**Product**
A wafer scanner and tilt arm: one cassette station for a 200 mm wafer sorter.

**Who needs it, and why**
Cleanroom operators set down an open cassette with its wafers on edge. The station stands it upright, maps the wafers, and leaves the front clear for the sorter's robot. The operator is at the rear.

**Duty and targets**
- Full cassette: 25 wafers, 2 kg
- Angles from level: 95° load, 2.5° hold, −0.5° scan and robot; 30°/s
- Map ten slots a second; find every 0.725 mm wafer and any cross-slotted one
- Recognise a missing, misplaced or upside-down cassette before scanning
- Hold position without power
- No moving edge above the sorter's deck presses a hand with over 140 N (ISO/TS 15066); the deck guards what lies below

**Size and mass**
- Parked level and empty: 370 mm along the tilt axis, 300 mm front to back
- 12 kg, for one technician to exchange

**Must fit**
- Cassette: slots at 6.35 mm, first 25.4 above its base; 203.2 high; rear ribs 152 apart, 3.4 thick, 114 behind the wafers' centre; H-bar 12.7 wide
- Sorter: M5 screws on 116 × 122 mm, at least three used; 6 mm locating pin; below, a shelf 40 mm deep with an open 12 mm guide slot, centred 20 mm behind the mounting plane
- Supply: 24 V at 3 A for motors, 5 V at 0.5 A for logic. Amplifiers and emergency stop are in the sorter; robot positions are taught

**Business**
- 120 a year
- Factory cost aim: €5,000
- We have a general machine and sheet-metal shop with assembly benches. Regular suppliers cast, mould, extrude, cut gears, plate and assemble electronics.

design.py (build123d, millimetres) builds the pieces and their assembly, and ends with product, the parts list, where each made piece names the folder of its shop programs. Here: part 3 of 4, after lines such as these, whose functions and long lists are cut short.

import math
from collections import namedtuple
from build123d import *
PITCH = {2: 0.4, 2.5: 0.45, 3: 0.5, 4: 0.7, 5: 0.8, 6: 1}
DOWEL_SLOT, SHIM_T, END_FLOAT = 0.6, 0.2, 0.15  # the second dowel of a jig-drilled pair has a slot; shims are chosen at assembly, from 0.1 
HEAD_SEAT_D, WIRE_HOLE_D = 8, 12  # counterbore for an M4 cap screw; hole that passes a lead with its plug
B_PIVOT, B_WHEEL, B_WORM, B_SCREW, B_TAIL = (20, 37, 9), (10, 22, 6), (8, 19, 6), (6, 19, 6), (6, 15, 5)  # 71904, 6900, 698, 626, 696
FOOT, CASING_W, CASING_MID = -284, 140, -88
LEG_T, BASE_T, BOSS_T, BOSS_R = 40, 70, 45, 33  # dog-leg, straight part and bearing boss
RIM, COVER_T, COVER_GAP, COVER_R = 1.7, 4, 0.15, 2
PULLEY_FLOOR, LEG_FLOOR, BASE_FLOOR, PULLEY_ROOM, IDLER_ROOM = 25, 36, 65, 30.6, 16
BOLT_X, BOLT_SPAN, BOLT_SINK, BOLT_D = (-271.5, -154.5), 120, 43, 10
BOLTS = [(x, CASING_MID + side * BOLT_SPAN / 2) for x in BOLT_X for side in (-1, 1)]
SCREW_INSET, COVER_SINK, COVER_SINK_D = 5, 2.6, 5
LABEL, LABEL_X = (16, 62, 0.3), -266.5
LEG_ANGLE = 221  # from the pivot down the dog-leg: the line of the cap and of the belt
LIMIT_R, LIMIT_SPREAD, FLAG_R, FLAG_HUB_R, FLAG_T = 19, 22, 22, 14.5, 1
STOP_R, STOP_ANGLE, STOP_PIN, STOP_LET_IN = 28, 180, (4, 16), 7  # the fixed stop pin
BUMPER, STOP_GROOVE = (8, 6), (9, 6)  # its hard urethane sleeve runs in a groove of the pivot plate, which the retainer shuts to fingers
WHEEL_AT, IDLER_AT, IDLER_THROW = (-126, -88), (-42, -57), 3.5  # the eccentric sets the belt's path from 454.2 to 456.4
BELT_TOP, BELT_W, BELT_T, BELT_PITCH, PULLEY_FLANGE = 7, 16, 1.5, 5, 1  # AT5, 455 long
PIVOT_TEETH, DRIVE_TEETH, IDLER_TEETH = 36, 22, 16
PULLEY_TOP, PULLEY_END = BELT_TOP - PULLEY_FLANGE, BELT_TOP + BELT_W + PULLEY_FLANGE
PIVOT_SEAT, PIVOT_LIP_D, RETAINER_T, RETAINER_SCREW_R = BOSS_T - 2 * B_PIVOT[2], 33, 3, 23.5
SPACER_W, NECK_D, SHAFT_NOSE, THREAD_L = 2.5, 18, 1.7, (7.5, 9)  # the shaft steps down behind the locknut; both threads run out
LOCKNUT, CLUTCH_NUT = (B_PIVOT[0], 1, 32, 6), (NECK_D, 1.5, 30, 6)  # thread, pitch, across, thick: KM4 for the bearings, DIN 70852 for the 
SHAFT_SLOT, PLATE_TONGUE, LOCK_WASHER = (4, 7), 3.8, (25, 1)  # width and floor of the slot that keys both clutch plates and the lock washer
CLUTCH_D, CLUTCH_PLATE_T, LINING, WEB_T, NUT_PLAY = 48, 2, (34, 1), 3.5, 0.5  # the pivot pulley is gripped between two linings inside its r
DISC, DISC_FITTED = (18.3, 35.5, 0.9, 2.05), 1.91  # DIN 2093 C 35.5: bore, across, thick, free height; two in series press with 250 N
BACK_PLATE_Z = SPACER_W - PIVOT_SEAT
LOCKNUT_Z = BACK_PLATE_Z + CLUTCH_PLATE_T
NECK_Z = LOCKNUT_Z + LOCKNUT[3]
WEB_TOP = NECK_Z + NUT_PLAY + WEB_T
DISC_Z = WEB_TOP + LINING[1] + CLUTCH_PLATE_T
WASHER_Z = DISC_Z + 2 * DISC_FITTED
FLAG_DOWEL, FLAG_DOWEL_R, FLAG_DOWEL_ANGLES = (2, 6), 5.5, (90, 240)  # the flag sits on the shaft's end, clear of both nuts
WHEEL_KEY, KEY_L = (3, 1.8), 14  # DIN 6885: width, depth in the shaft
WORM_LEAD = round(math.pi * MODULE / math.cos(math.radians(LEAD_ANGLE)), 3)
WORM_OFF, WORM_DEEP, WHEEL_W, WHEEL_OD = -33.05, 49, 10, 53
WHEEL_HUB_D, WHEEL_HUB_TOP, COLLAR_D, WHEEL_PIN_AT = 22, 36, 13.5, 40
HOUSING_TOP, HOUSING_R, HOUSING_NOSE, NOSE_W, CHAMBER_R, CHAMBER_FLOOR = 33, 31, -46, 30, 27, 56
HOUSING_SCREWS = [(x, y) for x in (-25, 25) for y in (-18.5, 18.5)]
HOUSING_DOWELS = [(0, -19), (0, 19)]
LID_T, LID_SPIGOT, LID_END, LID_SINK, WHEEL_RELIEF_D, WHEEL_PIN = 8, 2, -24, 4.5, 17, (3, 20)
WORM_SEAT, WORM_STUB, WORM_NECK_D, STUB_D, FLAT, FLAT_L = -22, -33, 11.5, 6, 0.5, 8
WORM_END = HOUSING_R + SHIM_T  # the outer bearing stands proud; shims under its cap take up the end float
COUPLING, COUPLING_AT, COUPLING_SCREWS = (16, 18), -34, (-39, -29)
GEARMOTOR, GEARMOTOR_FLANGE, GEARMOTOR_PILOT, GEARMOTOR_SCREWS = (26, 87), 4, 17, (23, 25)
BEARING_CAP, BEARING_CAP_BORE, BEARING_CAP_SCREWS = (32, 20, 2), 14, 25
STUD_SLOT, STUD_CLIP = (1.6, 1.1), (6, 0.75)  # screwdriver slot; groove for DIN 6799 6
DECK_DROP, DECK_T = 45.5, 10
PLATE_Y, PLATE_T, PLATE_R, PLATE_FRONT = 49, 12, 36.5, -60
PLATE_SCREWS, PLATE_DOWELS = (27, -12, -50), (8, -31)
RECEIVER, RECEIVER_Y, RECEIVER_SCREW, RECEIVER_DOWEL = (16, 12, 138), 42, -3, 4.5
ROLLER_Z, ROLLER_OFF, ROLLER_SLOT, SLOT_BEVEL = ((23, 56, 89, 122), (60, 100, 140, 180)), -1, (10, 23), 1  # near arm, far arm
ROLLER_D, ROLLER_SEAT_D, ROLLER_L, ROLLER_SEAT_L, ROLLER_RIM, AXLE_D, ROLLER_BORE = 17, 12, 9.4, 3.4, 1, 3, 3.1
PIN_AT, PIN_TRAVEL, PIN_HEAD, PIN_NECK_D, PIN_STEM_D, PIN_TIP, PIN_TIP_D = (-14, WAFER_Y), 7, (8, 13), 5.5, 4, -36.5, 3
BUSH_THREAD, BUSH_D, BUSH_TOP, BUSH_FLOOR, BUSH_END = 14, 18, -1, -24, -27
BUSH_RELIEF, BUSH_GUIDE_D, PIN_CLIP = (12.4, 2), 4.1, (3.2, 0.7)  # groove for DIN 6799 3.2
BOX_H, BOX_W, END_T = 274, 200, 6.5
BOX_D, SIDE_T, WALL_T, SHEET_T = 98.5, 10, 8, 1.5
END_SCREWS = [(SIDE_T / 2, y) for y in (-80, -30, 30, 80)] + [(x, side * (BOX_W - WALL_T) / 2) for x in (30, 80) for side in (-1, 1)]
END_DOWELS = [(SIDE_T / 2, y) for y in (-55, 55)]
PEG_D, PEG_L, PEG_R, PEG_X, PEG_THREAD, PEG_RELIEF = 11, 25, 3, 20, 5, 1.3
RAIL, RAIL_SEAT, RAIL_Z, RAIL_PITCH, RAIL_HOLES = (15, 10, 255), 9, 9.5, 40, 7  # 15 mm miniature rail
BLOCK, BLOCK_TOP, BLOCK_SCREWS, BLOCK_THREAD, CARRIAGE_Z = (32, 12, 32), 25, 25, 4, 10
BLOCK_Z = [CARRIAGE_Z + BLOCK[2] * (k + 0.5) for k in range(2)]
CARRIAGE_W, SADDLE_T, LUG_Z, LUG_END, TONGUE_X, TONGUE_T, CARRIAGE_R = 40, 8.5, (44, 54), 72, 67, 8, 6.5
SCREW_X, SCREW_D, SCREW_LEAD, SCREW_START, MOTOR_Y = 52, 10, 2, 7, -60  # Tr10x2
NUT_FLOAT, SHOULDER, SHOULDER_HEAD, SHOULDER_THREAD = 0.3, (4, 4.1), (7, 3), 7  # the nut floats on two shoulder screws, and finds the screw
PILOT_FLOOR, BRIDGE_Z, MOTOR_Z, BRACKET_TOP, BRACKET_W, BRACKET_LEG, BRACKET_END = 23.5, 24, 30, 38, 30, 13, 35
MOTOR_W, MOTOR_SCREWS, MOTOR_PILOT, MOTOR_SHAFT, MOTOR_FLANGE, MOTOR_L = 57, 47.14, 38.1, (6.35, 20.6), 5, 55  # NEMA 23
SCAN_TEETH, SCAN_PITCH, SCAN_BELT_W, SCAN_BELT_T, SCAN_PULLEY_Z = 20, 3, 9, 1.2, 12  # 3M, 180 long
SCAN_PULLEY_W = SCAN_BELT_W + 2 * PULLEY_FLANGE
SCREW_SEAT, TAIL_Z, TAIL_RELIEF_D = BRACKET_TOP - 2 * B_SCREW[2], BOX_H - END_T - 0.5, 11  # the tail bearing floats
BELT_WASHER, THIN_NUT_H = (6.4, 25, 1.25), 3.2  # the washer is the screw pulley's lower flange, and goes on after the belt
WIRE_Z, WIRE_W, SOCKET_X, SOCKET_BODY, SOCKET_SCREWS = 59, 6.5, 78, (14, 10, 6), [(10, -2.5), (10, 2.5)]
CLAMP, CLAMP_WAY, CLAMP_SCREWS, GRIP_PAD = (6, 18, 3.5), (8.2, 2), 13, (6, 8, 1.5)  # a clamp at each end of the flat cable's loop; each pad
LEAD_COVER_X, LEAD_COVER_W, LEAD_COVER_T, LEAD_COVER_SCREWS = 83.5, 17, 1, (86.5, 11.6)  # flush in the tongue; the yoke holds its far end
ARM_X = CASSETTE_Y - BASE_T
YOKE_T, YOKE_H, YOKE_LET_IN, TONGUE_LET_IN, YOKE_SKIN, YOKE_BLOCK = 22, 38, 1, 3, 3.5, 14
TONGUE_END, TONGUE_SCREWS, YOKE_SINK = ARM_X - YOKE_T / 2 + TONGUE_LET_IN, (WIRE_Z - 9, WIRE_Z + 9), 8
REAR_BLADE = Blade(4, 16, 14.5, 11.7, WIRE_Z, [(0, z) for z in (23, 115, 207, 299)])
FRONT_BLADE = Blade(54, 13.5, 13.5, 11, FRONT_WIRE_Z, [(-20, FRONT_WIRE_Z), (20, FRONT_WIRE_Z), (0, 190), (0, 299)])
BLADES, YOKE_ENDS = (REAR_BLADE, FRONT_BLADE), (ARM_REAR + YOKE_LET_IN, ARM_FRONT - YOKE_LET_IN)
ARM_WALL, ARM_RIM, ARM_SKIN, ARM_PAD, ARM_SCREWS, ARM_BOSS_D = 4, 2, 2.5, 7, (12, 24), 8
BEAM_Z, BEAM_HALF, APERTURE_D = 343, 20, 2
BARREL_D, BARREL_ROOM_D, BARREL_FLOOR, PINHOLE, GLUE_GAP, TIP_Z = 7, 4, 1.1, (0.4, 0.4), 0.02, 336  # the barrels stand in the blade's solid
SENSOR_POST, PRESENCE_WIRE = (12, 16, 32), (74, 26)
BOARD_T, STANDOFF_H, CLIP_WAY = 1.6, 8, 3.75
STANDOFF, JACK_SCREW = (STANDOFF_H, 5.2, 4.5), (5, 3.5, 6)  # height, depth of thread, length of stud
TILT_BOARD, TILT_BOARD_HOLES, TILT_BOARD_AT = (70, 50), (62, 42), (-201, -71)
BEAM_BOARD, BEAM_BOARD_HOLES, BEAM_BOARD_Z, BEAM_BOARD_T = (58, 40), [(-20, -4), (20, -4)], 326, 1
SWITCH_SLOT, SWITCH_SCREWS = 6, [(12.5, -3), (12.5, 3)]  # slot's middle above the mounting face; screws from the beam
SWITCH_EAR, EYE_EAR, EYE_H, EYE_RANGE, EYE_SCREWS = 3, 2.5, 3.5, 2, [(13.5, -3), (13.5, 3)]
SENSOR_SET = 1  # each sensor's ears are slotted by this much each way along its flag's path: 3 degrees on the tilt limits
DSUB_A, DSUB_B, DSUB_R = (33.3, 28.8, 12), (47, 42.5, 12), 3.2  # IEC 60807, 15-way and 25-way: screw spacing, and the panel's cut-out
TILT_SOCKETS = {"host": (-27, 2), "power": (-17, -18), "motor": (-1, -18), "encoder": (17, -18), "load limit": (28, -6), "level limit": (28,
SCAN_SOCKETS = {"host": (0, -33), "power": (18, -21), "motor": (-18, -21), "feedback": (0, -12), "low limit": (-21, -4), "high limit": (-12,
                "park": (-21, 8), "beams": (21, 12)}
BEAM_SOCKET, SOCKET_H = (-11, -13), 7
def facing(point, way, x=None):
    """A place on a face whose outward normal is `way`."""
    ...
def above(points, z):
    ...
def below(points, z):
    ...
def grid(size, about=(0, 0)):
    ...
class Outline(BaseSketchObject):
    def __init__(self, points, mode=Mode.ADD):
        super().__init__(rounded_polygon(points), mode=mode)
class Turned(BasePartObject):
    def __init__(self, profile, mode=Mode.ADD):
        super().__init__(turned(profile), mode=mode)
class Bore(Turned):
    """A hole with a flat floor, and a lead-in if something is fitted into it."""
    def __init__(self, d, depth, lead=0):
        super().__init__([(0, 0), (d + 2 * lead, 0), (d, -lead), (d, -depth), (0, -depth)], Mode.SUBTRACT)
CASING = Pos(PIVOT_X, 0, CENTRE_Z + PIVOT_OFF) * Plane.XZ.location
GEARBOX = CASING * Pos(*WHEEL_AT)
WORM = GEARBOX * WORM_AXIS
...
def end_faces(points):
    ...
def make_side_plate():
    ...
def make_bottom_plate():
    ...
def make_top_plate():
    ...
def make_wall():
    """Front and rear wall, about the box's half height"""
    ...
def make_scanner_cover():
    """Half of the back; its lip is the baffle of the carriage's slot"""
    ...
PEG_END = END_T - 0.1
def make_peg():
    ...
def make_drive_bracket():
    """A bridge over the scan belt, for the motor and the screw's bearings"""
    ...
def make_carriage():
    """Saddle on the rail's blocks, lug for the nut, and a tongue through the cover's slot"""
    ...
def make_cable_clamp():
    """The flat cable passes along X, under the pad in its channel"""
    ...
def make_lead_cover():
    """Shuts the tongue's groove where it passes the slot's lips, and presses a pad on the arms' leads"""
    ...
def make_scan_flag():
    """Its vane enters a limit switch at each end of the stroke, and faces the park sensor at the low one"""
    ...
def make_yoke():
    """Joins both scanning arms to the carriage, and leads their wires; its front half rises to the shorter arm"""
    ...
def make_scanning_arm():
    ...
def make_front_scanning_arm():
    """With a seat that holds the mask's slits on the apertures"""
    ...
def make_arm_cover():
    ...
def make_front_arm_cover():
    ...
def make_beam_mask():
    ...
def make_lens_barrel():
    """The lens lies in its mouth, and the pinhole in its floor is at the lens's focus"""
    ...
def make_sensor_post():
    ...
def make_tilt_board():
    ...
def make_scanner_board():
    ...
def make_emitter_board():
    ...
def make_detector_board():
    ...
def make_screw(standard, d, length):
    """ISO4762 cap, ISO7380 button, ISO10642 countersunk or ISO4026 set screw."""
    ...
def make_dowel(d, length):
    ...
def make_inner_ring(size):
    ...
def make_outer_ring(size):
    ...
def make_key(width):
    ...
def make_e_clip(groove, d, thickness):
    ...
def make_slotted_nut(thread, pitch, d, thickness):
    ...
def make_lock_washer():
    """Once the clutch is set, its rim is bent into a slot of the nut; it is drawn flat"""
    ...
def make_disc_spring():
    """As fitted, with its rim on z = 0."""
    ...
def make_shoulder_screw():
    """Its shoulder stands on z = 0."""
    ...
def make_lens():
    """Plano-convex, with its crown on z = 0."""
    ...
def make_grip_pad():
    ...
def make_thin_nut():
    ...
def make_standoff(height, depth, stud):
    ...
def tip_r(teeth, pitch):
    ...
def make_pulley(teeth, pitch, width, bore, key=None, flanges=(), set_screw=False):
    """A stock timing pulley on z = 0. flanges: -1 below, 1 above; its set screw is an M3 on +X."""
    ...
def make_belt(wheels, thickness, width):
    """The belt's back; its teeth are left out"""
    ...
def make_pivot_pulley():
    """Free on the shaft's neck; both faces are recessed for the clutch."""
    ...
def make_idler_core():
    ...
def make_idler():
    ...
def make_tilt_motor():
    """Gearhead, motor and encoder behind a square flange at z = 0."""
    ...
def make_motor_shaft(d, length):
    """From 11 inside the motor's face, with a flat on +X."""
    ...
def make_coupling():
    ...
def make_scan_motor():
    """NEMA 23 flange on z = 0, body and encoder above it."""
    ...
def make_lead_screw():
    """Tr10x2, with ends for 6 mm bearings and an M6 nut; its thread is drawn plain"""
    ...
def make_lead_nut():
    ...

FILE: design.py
def rail_section(play=0):
    half, top = RAIL[0] / 2 + play, RAIL[1] + play
    side = [(0, half), (6 + play, half), (6 + play, half - 1), (8 - play, half - 1), (8 - play, half), (top, half)]
    return [(x, -y) for x, y in side] + side[::-1]


def make_rail():
    with BuildPart() as rail:
        with BuildSketch():
            Outline(rail_section())
        extrude(amount=RAIL[2])
        with Locations(*inner_face([(0, z - RAIL_Z) for z in RAIL_SCREWS], RAIL[1])):
            Bore(6, 4.5)
            Bore(3.5, RAIL[1])
    return rail.part


def make_rail_block():
    top = BLOCK_TOP - RAIL_SEAT
    with BuildPart() as block:
        with BuildSketch():
            with Locations((top - BLOCK[1] / 2, 0)):
                Rectangle(BLOCK[1], BLOCK[0])
            Outline(rail_section(0.03), mode=Mode.SUBTRACT)
        extrude(amount=BLOCK[2] / 2 - 0.25, both=True)
        with Locations(*inner_face([(side * BLOCK_SCREWS / 2, 0) for side in (-1, 1)], top)):
            Bore(3, BLOCK_THREAD)
    return block.part


def sensor_ears(thickness, screws, slot_angle):
    start, middle = 9.5, screws[0][0]
    with BuildPart() as ears:
        with BuildSketch():
            with Locations((middle - 0.25, 0)):
                RectangleRounded(2 * (middle - 0.25 - start), 12, 1.5)
            with Locations(*screws):
                SlotCenterToCenter(2 * SENSOR_SET, 2.2, rotation=slot_angle, mode=Mode.SUBTRACT)
        extrude(amount=thickness)
    return ears.part


def make_slot_switch():
    """Its beam runs along Z through the origin; the slot opens toward -X."""
    with BuildPart() as switch:
        with Locations((4, 0, SWITCH_SLOT)):
            Box(12, 6, 2 * SWITCH_SLOT)
        with Locations((0, 0, SWITCH_SLOT)):
            Box(10, 6, 5, mode=Mode.SUBTRACT)
        add(sensor_ears(SWITCH_EAR, SWITCH_SCREWS, 90))
    return switch.part


def make_reflective_sensor():
    """It looks along Z from the origin."""
    with BuildPart() as sensor:
        with Locations((4, 0, EYE_H / 2)):
            Box(12, 6, EYE_H)
        with Locations((0, 0, EYE_H)):
            Box(2, 4, 0.4, mode=Mode.SUBTRACT)
        add(sensor_ears(EYE_EAR, EYE_SCREWS, 0))
    return sensor.part


def make_dsub(spacing):
    """A panel plug: flange on z = 0, shell above, solder cups below."""
    shell = spacing - 8
    with BuildPart() as plug:
        with BuildSketch():
            RectangleRounded(spacing + 6, 12.5, 1)
            with Locations((-spacing / 2, 0), (spacing / 2, 0)):
                Circle(1.6, mode=Mode.SUBTRACT)
        extrude(amount=1)
        with BuildSketch(Plane.XY.offset(1)) as rim:
            Outline([(0.7 - shell / 2, -4.2, 2.5), (shell / 2 - 0.7, -4.2, 2.5), (shell / 2 + 0.7, 4.2, 2.5), (-shell / 2 - 0.7, 4.2, 2.5)])
            offset(rim.sketch_local, -0.5, mode=Mode.SUBTRACT)
        extrude(amount=6)
        with BuildSketch():
            RectangleRounded(spacing - 5.75, 10.7, 3)
        extrude(amount=-8)
    return plug.part


def make_carriage_socket():
    """It takes the flat cable on -X, and the two arms' leads leave the nose under it on +Y."""
    with BuildPart() as socket:
        with BuildSketch():
            RectangleRounded(SOCKET_SCREWS[0][0] + 2.5, SOCKET_BODY[1], 1, align=(Align.MIN, Align.CENTER))
            with Locations(*SOCKET_SCREWS):
                Circle(1.1, mode=Mode.SUBTRACT)
        extrude(amount=SWITCH_EAR)
        Box(*SOCKET_BODY, align=(Align.CENTER, Align.CENTER, Align.MIN))
        Box(WIRE_W - 1, 3, TONGUE_T / 2 - 0.2, align=(Align.CENTER, Align.MIN, Align.MAX))
    return socket.part


def make_grommet():
    """Slit on one side, so that it goes round a lead whose plug has passed the hole."""
    with BuildPart() as grommet:
        Turned([(3.5, -7), (5.4, -7), (5.4, -5.5), (WIRE_HOLE_D - 0.6, -5.5), (WIRE_HOLE_D + 0.2, -5), (WIRE_HOLE_D + 0.2, 0), (15, 0), (15, 1), (6.5, 1), (3.5, -0.5)])
        Box(15, 0.1, 15, align=(Align.MIN, Align.CENTER, Align.CENTER), mode=Mode.SUBTRACT)
    return grommet.part


def make_cable_clip():
    """Leads pass along X."""
    with BuildPart() as clip:
        Box(12, 12, 1.5, align=(Align.CENTER, Align.CENTER, Align.MIN))
        Box(6, 11, 2 * CLIP_WAY, align=(Align.CENTER, Align.CENTER, Align.MIN))
        with Locations((0, 0, CLIP_WAY)):
            Box(12, 8, 4.5, mode=Mode.SUBTRACT)
    return clip.part


def make_end_bumper():
    with BuildPart() as pad:
        Cylinder(4, 2, align=(Align.CENTER, Align.CENTER, Align.MAX))
    return pad.part


# ================================================================ fasteners: standard, diameter, length
# All are class 10.9 or better. Set screws, shoulder screws, spindle nut, pivot locknut, idler screw and peg go in with threadlocker.
FASTENERS = {
    "Casing bolt": ("ISO4762", 5, 35), "Cover screw": ("ISO4762", 2.5, 6), "Cap screw": ("ISO10642", 3, 10), "Retainer screw": ("ISO10642", 3, 10),
    "Receiver screw": ("ISO10642", 4, 16), "Switch screw": ("ISO4762", 2, 6), "Idler screw": ("ISO7380", 4, 10), "Housing screw": ("ISO4762", 4, 40),
    "Gearmotor screw": ("ISO4762", 3, 10), "Bearing cap screw": ("ISO7380", 3, 8), "Set screw": ("ISO4026", 3, 4),
    "Board screw": ("ISO7380", 3, 6), "Flange screw": ("ISO10642", 4, 12), "Platform screw": ("ISO10642", 4, 16), "End screw": ("ISO10642", 3, 12),
    "Panel screw": ("ISO7380", 3, 6), "Rail screw": ("ISO4762", 3, 10), "Saddle screw": ("ISO4762", 3, 12), "Clamp screw": ("ISO4762", 2, 8),
    "Flag screw": ("ISO7380", 3, 6), "Bracket screw": ("ISO10642", 4, 12), "Motor screw": ("ISO4762", 4, 10), "Yoke screw": ("ISO4762", 4, 20),
    "Arm screw": ("ISO4762", 4, 12), "Arm cover screw": ("ISO7380", 2.5, 6), "Beam board screw": ("ISO7380", 2.5, 6), "Post screw": ("ISO10642", 3, 12),
    "Tilt flag screw": ("ISO7380", 4, 8),
}
DOWELS = {"Housing dowel": (3, 10), "End dowel": (3, 10), "Bracket dowel": (3, 10), "Receiver dowel": (3, 10), "Platform dowel": (4, 12), "Flange dowel": (4, 10),
          "Casing dowel": (4, 10), "Flag dowel": FLAG_DOWEL, "Stop pin": STOP_PIN, "Roller axle": (AXLE_D, RECEIVER[0])}
BEARINGS = {"Pivot": (B_PIVOT, "angular contact bearing 71904, 20x37x9, matched pair"), "Wheel": (B_WHEEL, "BEARING 6900"), "Worm": (B_WORM, "BEARING 698"),
            "Screw": (B_SCREW, "BEARING 626"), "Tail": (B_TAIL, "BEARING 696")}

if __name__ == "__main__":
    screw = {name: make_screw(*size) for name, size in FASTENERS.items()}
    dowel = {name: make_dowel(*size) for name, size in DOWELS.items()}
    inner = {name: make_inner_ring(size) for name, (size, _) in BEARINGS.items()}
    outer = {name: make_outer_ring(size) for name, (size, _) in BEARINGS.items()}
    switch, standoff, bearing_cap, roller = make_slot_switch(), make_standoff(*STANDOFF), make_bearing_cap(), make_roller()
    barrel, lens, clamp, grip_pad, shoulder_screw = make_lens_barrel(), make_lens(), make_cable_clamp(), make_grip_pad(), make_shoulder_screw()
    lining, disc_spring = make_ring(LINING[0], CLUTCH_D, LINING[1]), make_disc_spring()
    wall, panel, eye, block = make_wall(), make_scanner_cover(), make_reflective_sensor(), make_rail_block()
    end_bumper, grommet = make_end_bumper(), make_grommet()
    jack_screw, clip, cap_shim = make_standoff(*JACK_SCREW), make_cable_clip(), make_ring(3.1, 6, SHIM_T)

    WHEEL = GEARBOX * Rot(0, 0, WHEEL_PHASE)
    IDLER = CASING * Pos(*IDLER_AT)
    SCREW, MOTOR, PIN = SCANNER * Pos(SCREW_X, 0), SCANNER * Pos(SCREW_X, MOTOR_Y), DECK * Pos(*PIN_AT)
    pivot_seats = [HOLDER * Pos(0, 0, -PIVOT_SEAT - k * B_PIVOT[2]) for k in (1, 2)]
    wheel_seats = [GEARBOX * Pos(0, 0, -z) for z in (WHEEL_SHAFT_END, HOUSING_TOP)]
    worm_seats = [WORM * Pos(0, 0, z) for z in (WORM_SEAT, WORM_END - B_WORM[2])]
    screw_seats = [SCREW * Pos(0, 0, SCREW_SEAT + k * B_SCREW[2]) for k in (0, 1)]
    tail_seat = SCREW * Pos(0, 0, TAIL_Z)
    cap_places = [WORM * Pos(0, 0, WORM_END), SCANNER * SCREW_CAP]
    switch_places = [CASING * p for p in TILT_LIMITS] + [SCANNER * p for p in SCAN_LIMITS]
    eye_places = [SCANNER * p for p in (PRESENCE, PARK)]
    standoff_places = [CASING * p for p in TILT_STANDOFFS] + [SCANNER * p for p in SCAN_STANDOFFS]
    axles = [DECK * p * facing((0, ROLLER_OFF, z), (1, 0, 0)) for p, heights in zip(RECEIVERS, ROLLER_Z) for z in heights]
    set_screws = [*[WORM * facing((STUB_D / 2 - FLAT + 4, 0, z), (1, 0, 0)) for z in COUPLING_SCREWS],
                  WHEEL * key_seat(B_WHEEL[0], WHEEL_KEY) * Pos(0, 0, WHEEL_KEY[0] + 4),
                  *[p * facing((d / 2 - FLAT + 4, 0, SCAN_PULLEY_Z + SCAN_PULLEY_W / 2), (1, 0, 0)) for p, d in ((SCREW, B_SCREW[0]), (MOTOR, MOTOR_SHAFT[0]))],
                  *[SCANNER * p for p in PUSH_SCREWS]]
    lens_places = [arm * p for arm in ARMS for p in above(BEAMS, BARREL_FLOOR)]
    pad_places = [*[p * Pos(0, 0, CLAMP_WAY[1]) for p in CLAMPS], LEAD_COVER * Pos(GRIP_PAD[1] / 2 + 1, 0) * Rot(0, 0, 90)]
    small_screws = [*holes_on(switch_places, SWITCH_SCREWS, SWITCH_EAR), *holes_on(eye_places, EYE_SCREWS, EYE_EAR), *holes_on([SCANNER * SOCKET], SOCKET_SCREWS, SWITCH_EAR),
                    *holes_on([SCANNER * LEAD_COVER], LEAD_COVER_HOLES, LEAD_COVER_T)]
    tilt_wheels = [(*centre, tip_r(teeth, BELT_PITCH)) for centre, teeth in ((WHEEL_AT, DRIVE_TEETH), (IDLER_AT, IDLER_TEETH), ((0, 0), PIVOT_TEETH))]
    scan_wheels = [(0, y, tip_r(SCAN_TEETH, SCAN_PITCH)) for y in (MOTOR_Y, 0)]
    BUMPER_X = BLOCK_TOP + SADDLE_T / 2

    assembly = Compound(children=[
        SCANNER * make_side_plate(),  # Side plate-1
        SCANNER * make_bottom_plate(),  # Bottom plate-1
        SCANNER * make_top_plate(),  # Top plate-1
        *[SCANNER * p * wall for p in HALVES],  # Wall
        *[SCANNER * p * panel for p in HALVES],  # Scanner cover
        SCANNER * Pos(PEG_X, 0) * make_peg(),  # Peg-1
        *[SCANNER * p * screw["End screw"] for p in below(END_SCREWS, 0) + above(END_SCREWS, BOX_H)],  # End screw
        *[SCANNER * p * Pos(0, 0, -5) * dowel["End dowel"] for p in end_faces(END_DOWELS)],  # End dowel
        *[SCANNER * half * p * screw["Panel screw"] for half in HALVES for p in inner_face(PANEL_HOLES, BOX_D + SHEET_T)],  # Panel screw
        SCANNER * Pos(RAIL_SEAT, 0, RAIL_Z) * make_rail(),  # Rail-1
        *[SCANNER * p * screw["Rail screw"] for p in inner_face([(0, z) for z in RAIL_SCREWS], RAIL_SEAT + RAIL[1] - 4.5)],  # Rail screw
        *[SCANNER * Pos(RAIL_SEAT, 0, z) * block for z in BLOCK_Z],  # Rail block
        SCANNER * make_carriage(),  # Carriage-1
        *[SCANNER * p * screw["Saddle screw"] for p in SADDLE_SCREWS],  # Saddle screw
        SCANNER * make_scan_flag(),  # Scan flag-1
        *[SCANNER * p * Pos(0, 0, FLAG_T) * screw["Flag screw"] for p in VANE_HOLES],  # Flag screw
        *[SCANNER * p * end_bumper for p in below([(BUMPER_X, 0)], END_T) + above([(BUMPER_X, 0)], BOX_H - END_T)],  # End bumper
        SCANNER * make_drive_bracket(),  # Drive bracket-1
        *[SCANNER * p * screw["Bracket screw"] for p in below(BRACKET_SCREWS, 0)],  # Bracket screw
        *[SCANNER * p * dowel["Bracket dowel"] for p in above(BRACKET_DOWELS, END_T - 5)],  # Bracket dowel
        SCREW * make_lead_screw(),  # Lead screw-1
        SCREW * Pos(0, 0, LUG_Z[1]) * make_lead_nut(),  # Lead nut-1
        *[SCANNER * p * shoulder_screw for p in above(NUT_HOLES, LUG_Z[1])],  # Nut screw
        screw_seats[0] * Pos(0, 0, -SHIM_T) * make_ring(13, B_SCREW[1] - 0.1, SHIM_T),  # Screw shim-1
        *[p * inner["Screw"] for p in screw_seats],  # Screw bearing inner
        *[p * outer["Screw"] for p in screw_seats],  # Screw bearing outer
        tail_seat * inner["Tail"],  # Tail bearing inner-1
        tail_seat * outer["Tail"],  # Tail bearing outer-1
        SCREW * Pos(0, 0, SCAN_PULLEY_Z + SCAN_PULLEY_W) * make_ring(6.1, 10, SCREW_SEAT - SCAN_PULLEY_Z - SCAN_PULLEY_W),  # Screw spacer-1
        SCREW * Pos(0, 0, SCAN_PULLEY_Z) * make_pulley(SCAN_TEETH, SCAN_PITCH, SCAN_PULLEY_W, B_SCREW[0], flanges=[1], set_screw=True),  # Screw pulley-1
        SCREW * Pos(0, 0, SCAN_PULLEY_Z - BELT_WASHER[2]) * make_ring(*BELT_WASHER),  # Belt washer-1
        SCREW * Pos(0, 0, SCAN_PULLEY_Z - BELT_WASHER[2] - THIN_NUT_H) * make_thin_nut(),  # Spindle nut-1
        MOTOR * Pos(0, 0, MOTOR_Z) * make_scan_motor(),  # Scan motor-1
        MOTOR * below([(0, 0)], MOTOR_Z)[0] * make_motor_shaft(*MOTOR_SHAFT),  # Scan motor shaft-1
        *[SCANNER * p * screw["Motor screw"] for p in above(MOTOR_HOLES, MOTOR_Z + MOTOR_FLANGE)],  # Motor screw
        MOTOR * Pos(0, 0, SCAN_PULLEY_Z) * make_pulley(SCAN_TEETH, SCAN_PITCH, SCAN_PULLEY_W, MOTOR_SHAFT[0], set_screw=True),  # Motor pulley-1
        SCREW * Pos(0, 0, SCAN_PULLEY_Z + PULLEY_FLANGE) * make_belt(scan_wheels, SCAN_BELT_T, SCAN_BELT_W),  # Scan belt-1
        SCANNER * SCAN_BOARD_FACE * Pos(0, 0, STANDOFF_H) * make_scanner_board(),  # Scanner board-1
        SCANNER * SCAN_PLUG * make_dsub(DSUB_B[0]),  # Scanner connector-1
        SCANNER * SOCKET * make_carriage_socket(),  # Carriage socket-1
        *[SCANNER * p * clamp for p in CLAMPS],  # Cable clamp
        *[SCANNER * p * screw["Clamp screw"] for p in holes_on(CLAMPS, CLAMP_HOLES, CLAMP[2])],  # Clamp screw
        SCANNER * LEAD_COVER * make_lead_cover(),  # Lead cover-1
        *[SCANNER * p * grip_pad for p in pad_places],  # Grip pad
        *[SCANNER * p * Pos(0, 0, -5.5) * dowel["Casing dowel"] for p in SIDE_DOWELS],  # Casing dowel
        SCANNER * make_sensor_post(),  # Sensor post-1
        *[SCANNER * p * screw["Post screw"] for p in below(POST_SCREWS, BOX_H - END_T)],  # Post screw
        SCANNER * make_yoke(),  # Yoke-1
        *[SCANNER * p * screw["Yoke screw"] for p in inner_face([(0, z) for z in TONGUE_SCREWS], ARM_X + YOKE_T / 2 - YOKE_SINK)],  # Yoke screw
        ARMS[0] * make_scanning_arm(),  # Scanning arm-1
        ARMS[1] * make_front_scanning_arm(),  # Front scanning arm-1
        *[a * p * screw["Arm screw"] for a, blade in zip(ARMS, BLADES) for p in above(grid(ARM_SCREWS, (0, blade.yoke)), ARM_PAD)],  # Arm screw
        ARMS[0] * Pos(0, 0, REAR_BLADE.ledge) * make_arm_cover(),  # Arm cover-1
        ARMS[1] * Pos(0, 0, FRONT_BLADE.ledge) * make_front_arm_cover(),  # Front arm cover-1
        *[a * p * screw["Arm cover screw"] for a, blade in zip(ARMS, BLADES) for p in above(blade.bosses, blade.ledge + SHEET_T)],  # Arm cover screw
        BEAM_BOARDS[0] * make_emitter_board(),  # Emitter board-1
        BEAM_BOARDS[1] * make_detector_board(),  # Detector board-1
        ARMS[1] * Pos(0, BEAM_Z) * make_beam_mask(),  # Beam mask-1
        *[p * barrel for p in lens_places],  # Lens barrel
        *[p * lens for p in lens_places],  # Lens
        *[a * p * screw["Beam board screw"] for a, blade in zip(ARMS, BLADES) for p in above(BEAM_BOARD_SCREWS, blade.seat + BEAM_BOARD_T)],  # Beam board screw
        *[p * grommet for p in (*[a * Pos(0, blade.yoke, ARM_PAD) for a, blade in zip(ARMS, BLADES)], SCANNER * Pos(*PRESENCE_WIRE, BOX_H))],  # Grommet

        CASING * make_casing_body(),  # Casing body-1
        CASING * make_lower_cover(),  # Lower cover-1
        CASING * make_upper_cover(),  # Upper cover-1
        CASING * make_cap(),  # Cap-1
        CASING * Pos(LABEL_X, CASING_MID) * make_label(),  # Label-1
        *[CASING * p * screw["Casing bolt"] for p in above(BOLTS, -BOLT_SINK)],  # Casing bolt
        *[CASING * p * screw["Cover screw"] for p in above(LOWER_SCREWS + UPPER_SCREWS, -COVER_SINK)],  # Cover screw
        *[CASING * p * screw["Cap screw"] for p in below(CAP_SCREWS, -COVER_T)],  # Cap screw
        GEARBOX * make_worm_housing(),  # Worm housing-1
        GEARBOX * make_housing_lid(),  # Housing lid-1
        *[GEARBOX * p * screw["Housing screw"] for p in above(HOUSING_SCREWS, LID_T - LID_SINK - HOUSING_TOP)],  # Housing screw
        *[GEARBOX * p * dowel["Housing dowel"] for p in above(HOUSING_DOWELS, -BASE_T)],  # Housing dowel
        *[WORM * p * cap_shim for p in above(CAP_HOLES, HOUSING_R)],  # Cap shim
        *[p * bearing_cap for p in cap_places],  # Bearing cap
        *[c * p * screw["Bearing cap screw"] for c in cap_places for p in above(CAP_HOLES, BEARING_CAP[2])],  # Bearing cap screw
        WORM * Pos(0, 0, HOUSING_NOSE) * make_tilt_motor(),  # Tilt motor-1
        WORM * Pos(0, 0, HOUSING_NOSE) * make_motor_shaft(STUB_D, 11),  # Tilt motor shaft-1
        *[WORM * p * screw["Gearmotor screw"] for p in below(grid(GEARMOTOR_SCREWS[::-1]), HOUSING_NOSE - GEARMOTOR_FLANGE)],  # Gearmotor screw
        WORM * Pos(0, 0, COUPLING_AT) * make_coupling(),  # Coupling-1
        *[p * screw["Set screw"] for p in set_screws],  # Set screw
        WORM * make_worm_shaft(),  # Worm shaft-1
        *[p * inner["Worm"] for p in worm_seats],  # Worm bearing inner
        *[p * outer["Worm"] for p in worm_seats],  # Worm bearing outer
        WHEEL * Pos(0, 0, -WORM_DEEP) * make_worm_wheel(),  # Worm wheel-1
        WHEEL * make_wheel_shaft(),  # Wheel shaft-1
        WHEEL * facing((-WHEEL_PIN[1] / 2, 0, -WHEEL_PIN_AT), (1, 0, 0)) * make_ring(1.8, WHEEL_PIN[0] + 0.04, WHEEL_PIN[1]),  # Wheel pin-1
        *[p * inner["Wheel"] for p in wheel_seats],  # Wheel bearing inner
        *[p * outer["Wheel"] for p in wheel_seats],  # Wheel bearing outer
        WHEEL * key_seat(B_WHEEL[0], WHEEL_KEY) * make_key(WHEEL_KEY[0]),  # Wheel key-1
        WHEEL * Pos(0, 0, -PULLEY_END) * make_pulley(DRIVE_TEETH, BELT_PITCH, PULLEY_END - PULLEY_TOP, B_WHEEL[0], WHEEL_KEY, (-1, 1), True),  # Drive pulley-1
        CASING * Pos(0, 0, -BELT_TOP - BELT_W) * make_belt(tilt_wheels, BELT_T, BELT_W),  # Tilt belt-1
        IDLER * Rot(0, 0, LEG_ANGLE) * make_idler_stud(),  # Idler stud-1
        CASING * below([IDLER_SCREW], -LEG_T)[0] * screw["Idler screw"],  # Idler screw-1
        IDLER * Pos(0, 0, -IDLER_END) * make_idler_core(),  # Idler core-1
        IDLER * Pos(0, 0, -BELT_TOP - BELT_W) * make_idler(),  # Idler-1
        IDLER * Pos(0, 0, -IDLER_TOP) * make_e_clip(STUD_CLIP[0], 12, 0.7),  # Idler clip-1
        *[p * inner["Pivot"] for p in pivot_seats],  # Pivot bearing inner
        *[p * outer["Pivot"] for p in pivot_seats],  # Pivot bearing outer
        CASING * Pos(0, 0, -PIVOT_SEAT) * make_ring(28, B_PIVOT[1] - 0.1, SHIM_T),  # Pivot shim-1
        CASING * below([(0, 0)], -BOSS_T)[0] * make_pivot_retainer(),  # Pivot retainer-1
        *[CASING * p * screw["Retainer screw"] for p in below(RETAINER_SCREWS, -BOSS_T - RETAINER_T)],  # Retainer screw
        CASING * below([STOP_AT], STOP_LET_IN - BOSS_T)[0] * dowel["Stop pin"],  # Stop pin-1
        CASING * below([STOP_AT], -BOSS_T - RETAINER_T)[0] * make_ring(STOP_PIN[0] - 0.2, *BUMPER),  # Tilt bumper-1

        CASING * Pos(*TILT_BOARD_AT, STANDOFF_H - BASE_FLOOR) * make_tilt_board(),  # Tilt board-1
        CASING * TILT_PLUG * make_dsub(DSUB_A[0]),  # Tilt connector-1
        *[p * standoff for p in standoff_places],  # Standoff
        *[p * Pos(0, 0, STANDOFF_H + BOARD_T) * screw["Board screw"] for p in standoff_places],  # Board screw
        *[p * jack_screw for p in jack_screws(CASING * TILT_PLUG, DSUB_A[0], 1) + jack_screws(SCANNER * SCAN_PLUG, DSUB_B[0], 1)],  # Jack screw
        *[p * clip for p in (LIMIT_CLIP, MOTOR_CLIP, *LEAD_CLIPS)],  # Cable clip
        *[p * switch for p in switch_places],  # Slot switch
        *[p * eye for p in eye_places],  # Reflective sensor
        *[p * screw["Switch screw"] for p in small_screws],  # Switch screw

        HOLDER * make_pivot_shaft(),  # Pivot shaft-1
        HOLDER * Pos(0, 0, -PIVOT_SEAT) * make_pivot_spacer(),  # Pivot spacer-1
        HOLDER * Pos(0, 0, BACK_PLATE_Z) * make_clutch_plate(),  # Clutch plate-1
        HOLDER * Pos(0, 0, LOCKNUT_Z) * make_slotted_nut(*LOCKNUT),  # Locknut-1
        *[HOLDER * Pos(0, 0, z) * lining for z in (LOCKNUT_Z, WEB_TOP)],  # Clutch lining
        HOLDER * make_pivot_pulley(),  # Pivot pulley-1
        HOLDER * Pos(0, 0, WEB_TOP + LINING[1]) * make_pressure_plate(),  # Pressure plate-1
        *[HOLDER * Pos(0, 0, DISC_Z + DISC_FITTED) * Rot(turn, 0, 0) * disc_spring for turn in (180, 0)],  # Disc spring
        HOLDER * Pos(0, 0, WASHER_Z) * make_lock_washer(),  # Lock washer-1
        HOLDER * Pos(0, 0, WASHER_Z + LOCK_WASHER[1]) * make_slotted_nut(*CLUTCH_NUT),  # Clutch nut-1
        *[HOLDER * p * dowel["Flag dowel"] for p in above(FLAG_DOWELS, SHAFT_NOSE + 2 * FLAG_T - FLAG_DOWEL[1])],  # Flag dowel
        HOLDER * Pos(0, 0, SHAFT_NOSE) * make_tilt_flag(),  # Tilt flag-1
        HOLDER * Pos(0, 0, SHAFT_NOSE + FLAG_T) * screw["Tilt flag screw"],  # Tilt flag screw-1
        HOLDER * make_pivot_plate(),  # Pivot plate-1
        *[HOLDER * p * screw["Flange screw"] for p in below(FLANGE_SCREWS, -PLATE_Y - PLATE_T)],  # Flange screw
        HOLDER * Pos(*FLANGE_DOWEL, -PLATE_Y - 10) * dowel["Flange dowel"],  # Flange dowel-1
        DECK * make_platform(),  # Platform-1
        *[DECK * p * screw["Platform screw"] for p in below([(DECK_PLATE_X, y) for y in PLATE_SCREWS], -DECK_T)],  # Platform screw
        *[DECK * Pos(DECK_PLATE_X, y, -6) * dowel["Platform dowel"] for y in PLATE_DOWELS],  # Platform dowel
        DECK * RECEIVERS[0] * make_receiving_arm(),  # Receiving arm-1
        DECK * RECEIVERS[1] * make_stop_arm(),  # Stop arm-1
        *[DECK * p * screw["Receiver screw"] for p in below(FOOT_SCREWS, -DECK_T)],  # Receiver screw
        *[DECK * p * dowel["Receiver dowel"] for p in above(FOOT_DOWELS, -5)],  # Receiver dowel
        *[p * roller for p in axles],  # Roller
        *[p * Pos(0, 0, -RECEIVER[0] / 2) * dowel["Roller axle"] for p in axles],  # Roller axle
        PIN * make_presence_bush(),  # Presence bush-1
        PIN * make_presence_pin(),  # Presence pin-1
        PIN * Pos(0, 0, BUSH_FLOOR) * make_presence_spring(),  # Presence spring-1
        PIN * Pos(0, 0, BUSH_END - 0.6) * make_e_clip(PIN_CLIP[0], 7, 0.6),  # Presence clip-1
    ])

    # ============================================================ product
    FACE, BACK, UP, DOWN, REAR, FRONT = (0, -1, 0), (0, 1, 0), (1, 0, 0), (-1, 0, 0), (0, 0, 1), (0, 0, -1)
    BLACK, ALU, STAINLESS = "#332e2f anodised aluminium", "aluminium 6061-T6", "stainless steel 303"

    def at(frame, *point):
        return [round(v, 3) for v in (frame * Pos(*point)).position]

    def way(frame, *direction):
        return [round(v, 5) for v in (frame * Pos(*direction)).position - frame.position]

    def copies(name, last, first=1):
        return [f"{name}-{k}" for k in range(first, last + 1)]

    def one(*names):
        return [f"{name}-1" for name in names]

    def made(name, material=ALU, finish=BLACK, **more):
        return {name: {"folder": name.lower().replace(" ", "_"), "material": material, "finish": finish, **more}}

    def bought(name, what, material, finish, grams, **more):
        return {name: {"bought": what, "material": material, "finish": finish, "grams": grams, **more}}

    def thread(d, start, end, male=False, pitch=None):
        return {"male": male, "d": d, "pitch": pitch or PITCH[d], "from": list(start), "to": list(end)}

    def set_thread(teeth, pitch, width, inside):
        return [thread(3, (tip_r(teeth, pitch) - 1.2, 0, width / 2), (inside, 0, width / 2))]

    def nut_thread(d, pitch, across, thickness):
        return [thread(d, (0, 0, 0), (0, 0, thickness), False, pitch)]

    def standoff_threads(height, depth, stud):
        return [thread(3, (0, 0, height), (0, 0, height - depth)), thread(3, (0, 0, 0), (0, 0, -stud), True)]

    def put(names, direction=None, travel=40, **more):
        return {"put": [names] if isinstance(names, str) else names, **({"from": list(direction), "travel": travel} if direction else {}), **more}

    def group(name, *steps):
        return {"group": name, "steps": list(steps)}

    def bearing(name, k):
        return [f"{name} bearing inner-{k}", f"{name} bearing outer-{k}"]

    def hinge(name, on, frame, **more):
        return {"name": name, "type": "hinge", "on": on, "moves": name, "at": at(frame, 0, 0, 0), "axis": way(frame, 0, 0, 1), **more}

    def cable(d, finish, *runs):
        """runs: (body, frame, points along the way)."""
        stations = [(body, Vector(at(frame, *p))) for body, frame, points in runs for p in points]
        heading = lambda k: (stations[min(k + 1, len(stations) - 1)][1] - stations[k][1]).normalized() if k == 0 else (stations[k][1] - stations[k - 1][1]).normalized()
        blend = lambda k: (heading(k) + heading(min(k + 1, len(stations) - 1))).normalized()
        return {"d": d, "finish": finish, "through": [[body, list(p), [round(v, 3) for v in blend(k)]] for k, (body, p) in enumerate(stations)]}

    TILT_MOTOR = "DC servo gearmotor 24 V 40 W 57 mNm, 26 mm, planetary head 6:1 with square flange, encoder 500 lines"
    SCAN_MOTOR = "brushless servo motor NEMA 23, 24 V 45 W 0.15 Nm, Hall sensors, encoder 1000 lines"
    LEAD_SCREW, GUIDE, IDLER_UNIT = "lead screw Tr10x2 with flanged polymer nut", "miniature linear rail 15 x 255 with two short blocks", "idler pulley AT5, 16 teeth, with two ball bearings, bore 8"
    ROLLER_ARMS, SCAN_ARMS, ARM_COVERS = one("Receiving arm", "Stop arm"), one("Scanning arm", "Front scanning arm"), one("Arm cover", "Front arm cover")
    ROLLERS = [f"roller {k + 1}" for k in range(len(axles))]
    DECK_UP, DECK_DOWN = way(DECK, 0, 0, 1), way(DECK, 0, 0, -1)
    SCREW_RATIO = 360 / SCREW_LEAD

    pieces = {}
    for name in ("Side plate", "Bottom plate", "Top plate", "Wall", "Carriage", "Drive bracket", "Sensor post", "Yoke", "Scanning arm", "Front scanning arm", "Casing body",
                 "Lower cover", "Upper cover", "Cap", "Worm housing", "Housing lid", "Pivot retainer", "Pivot plate", "Platform", "Receiving arm", "Stop arm", "Peg",
                 "Lens barrel", "Cable clamp"):
        pieces |= made(name)
    for name in ("Scanner cover", "Arm cover", "Front arm cover", "Beam mask"):
        pieces |= made(name, "aluminium 5052-H32")
    for name in ("Wheel shaft", "Pivot shaft", "Pivot spacer", "Idler stud", "Presence pin"):
        pieces |= made(name, STAINLESS, "stainless steel")
    for name in ("Bearing cap", "Tilt flag", "Scan flag", "Clutch plate", "Pressure plate", "Lead cover"):
        pieces |= made(name, "stainless steel 304", "stainless steel")
    for name in ("Tilt board", "Scanner board", "Emitter board", "Detector board"):
        pieces |= made(name, "FR4", "green")
    pieces |= made("Label", "aluminium 5052-H32", "#4a4748 anodised aluminium") | made("Roller", "acetal (POM)", "white plastic")
    pieces |= made("Presence bush", "acetal (POM)", "black plastic", threads=[thread(BUSH_THREAD, (0, 0, BUSH_TOP), (0, 0, BUSH_RELIEF[1] - DECK_T), True, 1)])
    pieces |= made("Presence spring", "stainless steel 304", "stainless steel")
    pieces["Platform"]["threads"] = [thread(BUSH_THREAD, (*PIN_AT, 0), (*PIN_AT, -DECK_T), False, 1)]
    pieces["Pivot shaft"]["threads"] = [thread(d, (0, 0, end - length), (0, 0, end), True, pitch) for (d, pitch, *_), end, length in zip((LOCKNUT, CLUTCH_NUT), (NECK_Z, SHAFT_NOSE), THREAD_L)]
    pieces["Peg"]["threads"] = [thread(PEG_THREAD, (0, 0, PEG_RELIEF), (0, 0, PEG_END), True)]
    pieces["Bottom plate"]["threads"] = [thread(PEG_THREAD, (PEG_X, 0, 0), (PEG_X, 0, END_T))]
    pieces |= {name: {"bought": f"{standard} M{d}x{length}", "finish": "zinc steel" if name == "Platform screw" else "blackened steel"} for name, (standard, d, length) in FASTENERS.items()}
    pieces |= {name: {"bought": f"ISO2338 {d}x{length}"} for name, (d, length) in DOWELS.items()}
    pieces |= {f"{name} bearing {ring}": {"bought": what, **({"material": "bearing steel 100Cr6", "finish": "steel", "grams": grams} if name == "Pivot" else {})}
               for name, (_, what) in BEARINGS.items() for ring, grams in (("inner", 12), ("outer", 24))}
    pieces |= {"Spindle nut": {"bought": "ISO4035 M6"}, "Idler clip": {"bought": "DIN6799 6"}, "Presence clip": {"bought": "DIN6799 3.2"}, "End bumper": {"bought": "FOOT 8x2"}}
    for unit in (
        bought("Tilt motor", TILT_MOTOR, "steel", "blackened steel", 265), bought("Tilt motor shaft", TILT_MOTOR, "steel", "steel", 5),
        bought("Scan motor", SCAN_MOTOR, "steel", "black paint", 540), bought("Scan motor shaft", SCAN_MOTOR, "steel", "steel", 8),
        bought("Lead screw", LEAD_SCREW, "stainless steel", "stainless steel", 125, threads=[thread(6, (0, 0, SCREW_START), (0, 0, SCAN_PULLEY_Z + 0.5), True)]),
        bought("Lead nut", LEAD_SCREW, "acetal", "white plastic", 6),
        bought("Rail", GUIDE, "stainless steel", "stainless steel", 255),
        bought("Rail block", GUIDE, "stainless steel", "stainless steel", 45,
               threads=[thread(3, (BLOCK_TOP - RAIL_SEAT, side * BLOCK_SCREWS / 2, 0), (BLOCK_TOP - RAIL_SEAT - BLOCK_THREAD, side * BLOCK_SCREWS / 2, 0)) for side in (-1, 1)]),
        bought("Worm shaft", "worm shaft, module 1, one start, pitch diameter 16, 16MnCr5 case-hardened and ground, ends to drawing", "steel", "steel", 56),
        bought("Worm wheel", "throated worm wheel, module 1, 50 teeth, bronze CuSn12, bore 10", "phosphor bronze", "bronze", 192),
        bought("Idler", IDLER_UNIT, "aluminium", "aluminium", 14), bought("Idler core", IDLER_UNIT, "steel", "steel", 6),
        bought("Pivot pulley", "timing pulley AT5, 36 teeth, bronze-bushed bore 18, faces recessed to drawing", "aluminium", "aluminium", 58),
        bought("Drive pulley", "timing pulley AT5, 22 teeth, two flanges, bore 10, keyway", "aluminium", "aluminium", 37, threads=set_thread(DRIVE_TEETH, BELT_PITCH, PULLEY_END - PULLEY_TOP, 6.4)),
        bought("Screw pulley", "timing pulley 3M, 20 teeth, one flange, bore 6", "aluminium", "aluminium", 7, threads=set_thread(SCAN_TEETH, SCAN_PITCH, SCAN_PULLEY_W, 3)),
        bought("Motor pulley", "timing pulley 3M, 20 teeth, no flange, bore 6.35", "aluminium", "aluminium", 7, threads=set_thread(SCAN_TEETH, SCAN_PITCH, SCAN_PULLEY_W, 3.2)),
        bought("Tilt belt", "timing belt 16 AT5/455, polyurethane with steel cords", "rubber", "grey rubber", 25),
        bought("Scan belt", "timing belt 180-3M-9", "rubber", "black rubber", 4), bought("Belt washer", "large washer 6.4 x 25 x 1.25", "stainless steel", "stainless steel", 4.5),
        bought("Coupling", "flexible beam coupling 16 x 18, bores 6, two set screws", "aluminium", "aluminium", 8,
               threads=[thread(3, (COUPLING[0] / 2, 0, z - COUPLING_AT), (STUB_D / 2, 0, z - COUPLING_AT)) for z in COUPLING_SCREWS]),
        bought("Locknut", "bearing locknut KM4, M20x1", "steel", "steel", 19, threads=nut_thread(*LOCKNUT)),
        bought("Clutch nut", "slotted nut DIN 70852 M18x1.5", "steel", "steel", 19, threads=nut_thread(*CLUTCH_NUT)),
        bought("Disc spring", "disc spring DIN 2093 C 35.5, 35.5 x 18.3 x 0.9, free height 2.05", "spring steel", "blackened steel", 5),
        bought("Clutch lining", "friction lining for slip hubs, 48 x 34 x 1, resin-bonded, dry, coefficient 0.3", "phenolic laminate", "brown plastic", 1.7),
        bought("Lens", "plano-convex lens, 5 across, f 7.5, N-SF11, coated for 850 nm", "glass", "clear", 0.1),
        bought("Grip pad", "self-adhesive sponge rubber pad 8 x 6 x 1.5", "rubber", "black rubber", 0.05),
        bought("Nut screw", "shoulder screw 4 x 4, M3", "steel", "blackened steel", 1.5, threads=[thread(3, (0, 0, 0), (0, 0, -SHOULDER_THREAD), True)]),
        bought("Lock washer", "lock washer DIN 70952 A 18", "steel", "steel", 2), bought("Screw spacer", "spacer washer 6 x 10 x 3", "steel", "steel", 1),
        bought("Wheel key", "parallel key DIN 6885 A 3x3x14", "steel", "steel", 1),
        bought("Grommet", "split push-in grommet for a 12 mm hole, bore 3.5", "rubber", "black rubber", 0.8),
        bought("Tilt bumper", "urethane sleeve 8 x 4 x 6, 90 Shore A", "rubber", "black rubber", 0.3),
        bought("Screw shim", "shim ring DIN 988 13x19x0.2", "steel", "steel", 0.2), bought("Pivot shim", "shim ring DIN 988 28x37x0.2", "steel", "steel", 0.7),
        bought("Cap shim", "shim ring DIN 988 3x6x0.2", "steel", "steel", 0.03),
        bought("Wheel pin", "slotted spring pin ISO 8752 3x20", "steel", "steel", 0.7), bought("Cable clip", "self-adhesive cable clip 12 x 12", "PA6", "white plastic", 0.5),
        bought("Standoff", "hex standoff M3 x 8, male and female", "brass", "nickel", 1, threads=standoff_threads(*STANDOFF)),
        bought("Jack screw", "D-sub jack screw M3 x 6", "brass", "nickel", 1, threads=standoff_threads(*JACK_SCREW)),
        bought("Slot switch", "slotted optical sensor 5 V 15 mA, 5 mm slot, open collector on with light, slotted ears, with lead", "PC", "black plastic", 3),
        bought("Reflective sensor", "convergent reflective optical sensor 5 V 15 mA, modulated, range 1 to 4 mm, open collector on with light, slotted ears, with lead", "PC", "black plastic", 3),
        bought("Tilt connector", "D-sub panel connector, 15-way, 5 A a pin", "steel", "nickel", 9), bought("Scanner connector", "D-sub panel connector, 25-way, 5 A a pin", "steel", "nickel", 13),
        bought("Carriage socket", "flat cable socket, 6-way, with screw ears and two round leads that end in keyed plugs", "PA6", "white plastic", 2),
    ):
        pieces |= unit

    def clamp_steps(k, out, inside):
        return [group(f"clamp {k}", put(f"Cable clamp-{k}"), put(f"Grip pad-{k}", inside)), put(f"@clamp {k}", out, 20), put(copies("Clamp screw", 2 * k, 2 * k - 1), out, 20)]

    scanner_steps = [
        put("Side plate-1"), put(copies("End dowel", 2), DOWN, 10), put(copies("End dowel", 4, 3), UP, 10), put(copies("Casing dowel", 2), FACE, 10),
        put(["Rail-1", *copies("Rail block", 2)], BACK), put(copies("Rail screw", 7, 3), BACK), put(copies("Rail screw", 2), BACK, aside={name: [BLOCK[2] * 2.5, 0, 0] for name in copies("Rail block", 2)}),
        put(copies("Slot switch", 4, 3), BACK), put(copies("Switch screw", 8, 5), BACK), put("Reflective sensor-2", BACK), put(copies("Switch screw", 12, 11), BACK),
        put(copies("Standoff", 8, 5), BACK), put("Scanner board-1", BACK), put(copies("Board screw", 8, 5), BACK),
        group("carriage", put("Carriage-1"), put("Scan flag-1", REAR), put(copies("Flag screw", 2), REAR)),
        put("@carriage", path=[[20, 0, 0], [0, 120, 0]]), put(copies("Set screw", 7, 6), FRONT), put(copies("Saddle screw", 4), BACK, 100),
        put("Carriage socket-1", REAR), put(copies("Switch screw", 14, 13), REAR),
        group("lead cover", put("Lead cover-1"), put("Grip pad-3", FRONT)), put("@lead cover", REAR), put(copies("Switch screw", 16, 15), REAR), *clamp_steps(1, REAR, FRONT),
        # the nut is run on first; the tail bearing is then pressed on by its inner ring, with the screw's other end on the anvil
        group("spindle", put("Lead screw-1"), put("Lead nut-1", UP, 240), put(bearing("Tail", 1), UP)), put("@spindle", UP, 80), put(copies("Nut screw", 2), UP, 230),
        group("drive",
              put("Drive bracket-1"), put(copies("Bracket dowel", 2), DOWN, 10), put("Screw shim-1", UP), put(bearing("Screw", 1), UP), put(bearing("Screw", 2), UP),
              put("Bearing cap-2", UP), put(copies("Bearing cap screw", 4, 3), UP), put(one("Scan motor", "Scan motor shaft"), UP), put(copies("Motor screw", 4), UP, 80),
              put("Motor pulley-1", DOWN), put("Set screw-5", BACK)),
        put("@drive", DOWN, 110), put("Screw spacer-1", DOWN), put("Screw pulley-1", DOWN), put("Set screw-4", BACK),
        put("Scan belt-1", DOWN), put("Belt washer-1", DOWN), put("Spindle nut-1", DOWN),
        group("bottom", put("Bottom plate-1"), put("Peg-1", DOWN), put("End bumper-1", UP), put("Cable clip-2", UP), put("Scanner connector-1", DOWN), put(copies("Jack screw", 4, 3), DOWN)),
        put("@bottom", DOWN), put(copies("Bracket screw", 4), DOWN), put(copies("End screw", 4), DOWN),
        put("Wall-1", REAR), put(["End screw-6", "End screw-8"], DOWN), *clamp_steps(2, FRONT, REAR), put("Wall-2", FRONT), put(["End screw-5", "End screw-7"], DOWN),
        group("top", put("Top plate-1"), put("End bumper-2", DOWN), put("Sensor post-1", UP), put(copies("Post screw", 2), DOWN),
              put("Reflective sensor-1", BACK), put(copies("Switch screw", 10, 9), BACK), put("Grommet-3", UP)),
        put("@top", UP), put(copies("End screw", 16, 9), UP),
        # the carriage socket's two leads hang out of the slot as the covers go on; each is then clipped into the yoke and plugged into its arm's board
        put("Scanner cover-1", BACK), put("Scanner cover-2", BACK), put(copies("Panel screw", 10), BACK),
        group("yoke", put("Yoke-1"), put(copies("Cable clip", 6, 3), FACE)), put("@yoke", BACK), put(copies("Yoke screw", 2), BACK),
        *[step for k, (out, board) in enumerate(((REAR, "Emitter board-1"), (FRONT, "Detector board-1"))) for step in (
            put(SCAN_ARMS[k], out), put(copies("Arm screw", 4 * k + 4, 4 * k + 1), out), put(f"Grommet-{k + 1}", out),
            *[step for n in (2 * k + 1, 2 * k + 2) for step in (group(f"optic {n}", put(f"Lens barrel-{n}"), put(f"Lens-{n}", (FRONT, REAR)[k], 10)), put(f"@optic {n}", out))],
            put(board, out), put(copies("Beam board screw", 2 * k + 2, 2 * k + 1), out),
            put(ARM_COVERS[k], out), put(copies("Arm cover screw", 4 * k + 4, 4 * k + 1), out))],
        put("Beam mask-1", REAR),
    ]
    gearbox_steps = [
        put("Worm housing-1"), put(copies("Housing dowel", 2), BACK, 10), put(bearing("Worm", 1), UP, 60), put(bearing("Wheel", 1), FACE),
        group("wheel", put("Wheel shaft-1"), put("Worm wheel-1", FACE, 60), put("Wheel pin-1", way(WHEEL, 1, 0, 0))), put("@wheel", FACE),
        # the worm is screwed in past the wheel's throat, and the chamber is packed with cleanroom PFPE gear grease
        group("worm", put("Worm shaft-1"), put(bearing("Worm", 2), UP)), put("@worm", UP, 70, lead=WORM_LEAD, at=at(WORM, 0, 0, 0)),
        put(copies("Cap shim", 2), UP), put("Bearing cap-1", UP), put(copies("Bearing cap screw", 2), UP), put("Coupling-1", DOWN), put("Set screw-2", FACE),
        put(one("Tilt motor", "Tilt motor shaft"), DOWN), put(copies("Gearmotor screw", 4), DOWN, 100), put("Set screw-1", FACE),
        put(bearing("Wheel", 2), FACE), put("Housing lid-1", FACE),
        put("Wheel key-1", way(WHEEL, 1, 0, 0), 10), put("Drive pulley-1", FACE), put("Set screw-3", way(WHEEL, 1, 0, 0), 15),
        put("Tilt belt-1", in_place="wound"),  # endless: hooked round the flanged drive pulley
    ]
    holder_steps = [
        put("Platform-1"), group("hanger", put("Pivot plate-1"), put(copies("Platform dowel", 2), DECK_DOWN)),
        put("@hanger", DECK_UP), put(copies("Platform screw", 3), DECK_DOWN),
        *[step for k in (0, 1) for step in (
            group(f"receiver {k + 1}", put(ROLLER_ARMS[k]), put(f"Receiver dowel-{k + 1}", DECK_DOWN), put(copies("Roller", 4 * k + 4, 4 * k + 1), way(DECK, 0, -1, 0)),
                  put(copies("Roller axle", 4 * k + 4, 4 * k + 1), BACK)),
            put(f"@receiver {k + 1}", DECK_UP), put(f"Receiver screw-{k + 1}", DECK_DOWN))],
        group("presence", put("Presence bush-1"), put("Presence spring-1", DECK_UP), put("Presence pin-1", DECK_UP), put("Presence clip-1", way(DECK, -1, 0, 0), 15)),
        put("@presence", DECK_DOWN),
    ]
    tilt_steps = [
        put("Casing body-1"), put("Label-1", FACE), put("Tilt connector-1", DOWN), put(copies("Jack screw", 2), DOWN),
        put(copies("Standoff", 4), FACE, 80), put("Tilt board-1", FACE, 80), put(copies("Board screw", 4), FACE, 80),
        put("Pivot shim-1", BACK), put(bearing("Pivot", 1), BACK), put(bearing("Pivot", 2), BACK),
        put("Stop pin-1", BACK), put("Pivot retainer-1", BACK), put(copies("Retainer screw", 4), BACK), put("Tilt bumper-1", BACK),
        group("shaft", put("Pivot shaft-1"), put("Flange dowel-1", BACK), put(copies("Flag dowel", 2), FACE, 10)), put("@shaft", BACK, 70),
        *[put(name, FACE) for name in one("Pivot spacer", "Clutch plate", "Locknut", "Clutch lining", "Pivot pulley")],
        group("idler", put("Idler stud-1"), put(one("Idler", "Idler core"), FACE), put("Idler clip-1", DOWN, 15)), put("@idler", FACE), put("Idler screw-1", BACK),
        # the motor's tail slides in under the label; as the gearbox sinks, its belt slides onto the plain pivot pulley and the slack idler, which then tensions it
        group("gearbox", *gearbox_steps), put("@gearbox", path=[[0, -29.4, 0], [17, 0, 0], [0, -80, 0]]),
        put(copies("Housing screw", 4), FACE, 80), put("Cable clip-1", FACE),
        *[put(name, FACE) for name in ("Clutch lining-2", "Pressure plate-1", *copies("Disc spring", 2), "Lock washer-1", "Clutch nut-1")],
        group("holder", *holder_steps), put("@holder", BACK), put(copies("Flange screw", 4), BACK),
        # the clutch is set and locked; then the flag is fixed, and last each switch is slid until it trips with the holder at its angle
        put("Tilt flag-1", FACE), put("Tilt flag screw-1", FACE),
        *[put(f"Slot switch-{k + 1}", path=[way(CASING * p, 8, 0, 0), [0, -30, 0]]) for k, p in enumerate(TILT_LIMITS)], put(copies("Switch screw", 4), FACE),
        group("hood", put("Upper cover-1"), put("Cap-1", FACE), put(copies("Cap screw", 3), BACK)),
        put("@hood", FACE), put("Lower cover-1", FACE), put(copies("Cover screw", 9), FACE),
    ]

    def plug(frame, xy, body="frame"):
        """The last stretch of a lead, down into its socket."""
        return body, frame, [(*xy, BOARD_T + SOCKET_H + 5), (*xy, BOARD_T + SOCKET_H - 2)]

    def beam_lead(k, z):
        side, (x, y), hole = (1, -1)[k], BEAM_SOCKET, BLADES[k].yoke
        tongue = [(SOCKET_X + 3, 1.2, z), (LEAD_COVER_X + 2, 0.9, z), (LEAD_COVER_X + 12, 0.9, z), (TONGUE_END + 1, 1, z), (ARM_X - 1, 1 + 7 * side, z), (ARM_X + 1, 16 * side, WIRE_Z)]
        clips = [("scan", clip, [(0, 0, CLIP_WAY)]) for clip in LEAD_CLIPS[2 * k:2 * k + 2]]
        blade = [(0, hole, -YOKE_BLOCK), (0, hole, 0), (0, hole, ARM_PAD - 2), (0, hole + 2, ARM_PAD + 2), (0, hole + 8, ARM_PAD + 3.5), (0, hole + 20, ARM_PAD + 2.5),
                 (11, hole + 46, 7), (12, 200, 6), (-x, 290, BLADES[k].seat - 3), (-x, BEAM_BOARD_Z + y - 4, BLADES[k].seat - 3)]
        return cable(1.8, "grey rubber", ("scan", SCANNER, tongue), *clips, ("scan", ARMS[k], blade))

    def limit_lead(k, name):
        side, leg = (-1, 1)[k], CASING * Rot(0, 0, LEG_ANGLE)
        return cable(1.4, "grey rubber", ("frame", CASING * TILT_LIMITS[k], [(10, 0, SWITCH_SLOT + 2)]), ("frame", leg, [(33, 7.5 * side, 3), (35, 2.5 * side, -1), (37, 1.5 * side, -8), (45, 1.5 * side, -16), (56, side - 5, -28)]),
                     ("frame", LIMIT_CLIP, [(-5, side, CLIP_WAY), (5, side, CLIP_WAY)]), ("frame", CASING, [(-100, -47 - side, -30), (-145, -47 - 2 * side, -33), (-166, -52 - 3 * side, -36)]), plug(TILT_PCB, TILT_SOCKETS[name]))

    def scan_motor_lead(d, name, start, shift):
        return cable(d, "black rubber", ("frame", SCANNER, [start, (90, -52 + shift, start[2] - 14), (90, -42 + shift, 48), (84, -22, 20 + shift / 2)]),
                     ("frame", MOTOR_CLIP, [(x, -shift / 2, CLIP_WAY) for x in (-8, 8)]), ("frame", SCANNER, [(66, 42 + shift / 2, 13), (56, 46 + shift / 2, 40), (55, 46 - shift, 110)]), plug(SCAN_PCB, SCAN_SOCKETS[name]))

    TILT_PCB, SCAN_PCB = CASING * Pos(*TILT_BOARD_AT, STANDOFF_H - BASE_FLOOR), SCANNER * SCAN_BOARD_FACE * Pos(0, 0, STANDOFF_H)
    MOTOR_TAIL = HOUSING_NOSE - GEARMOTOR[1]
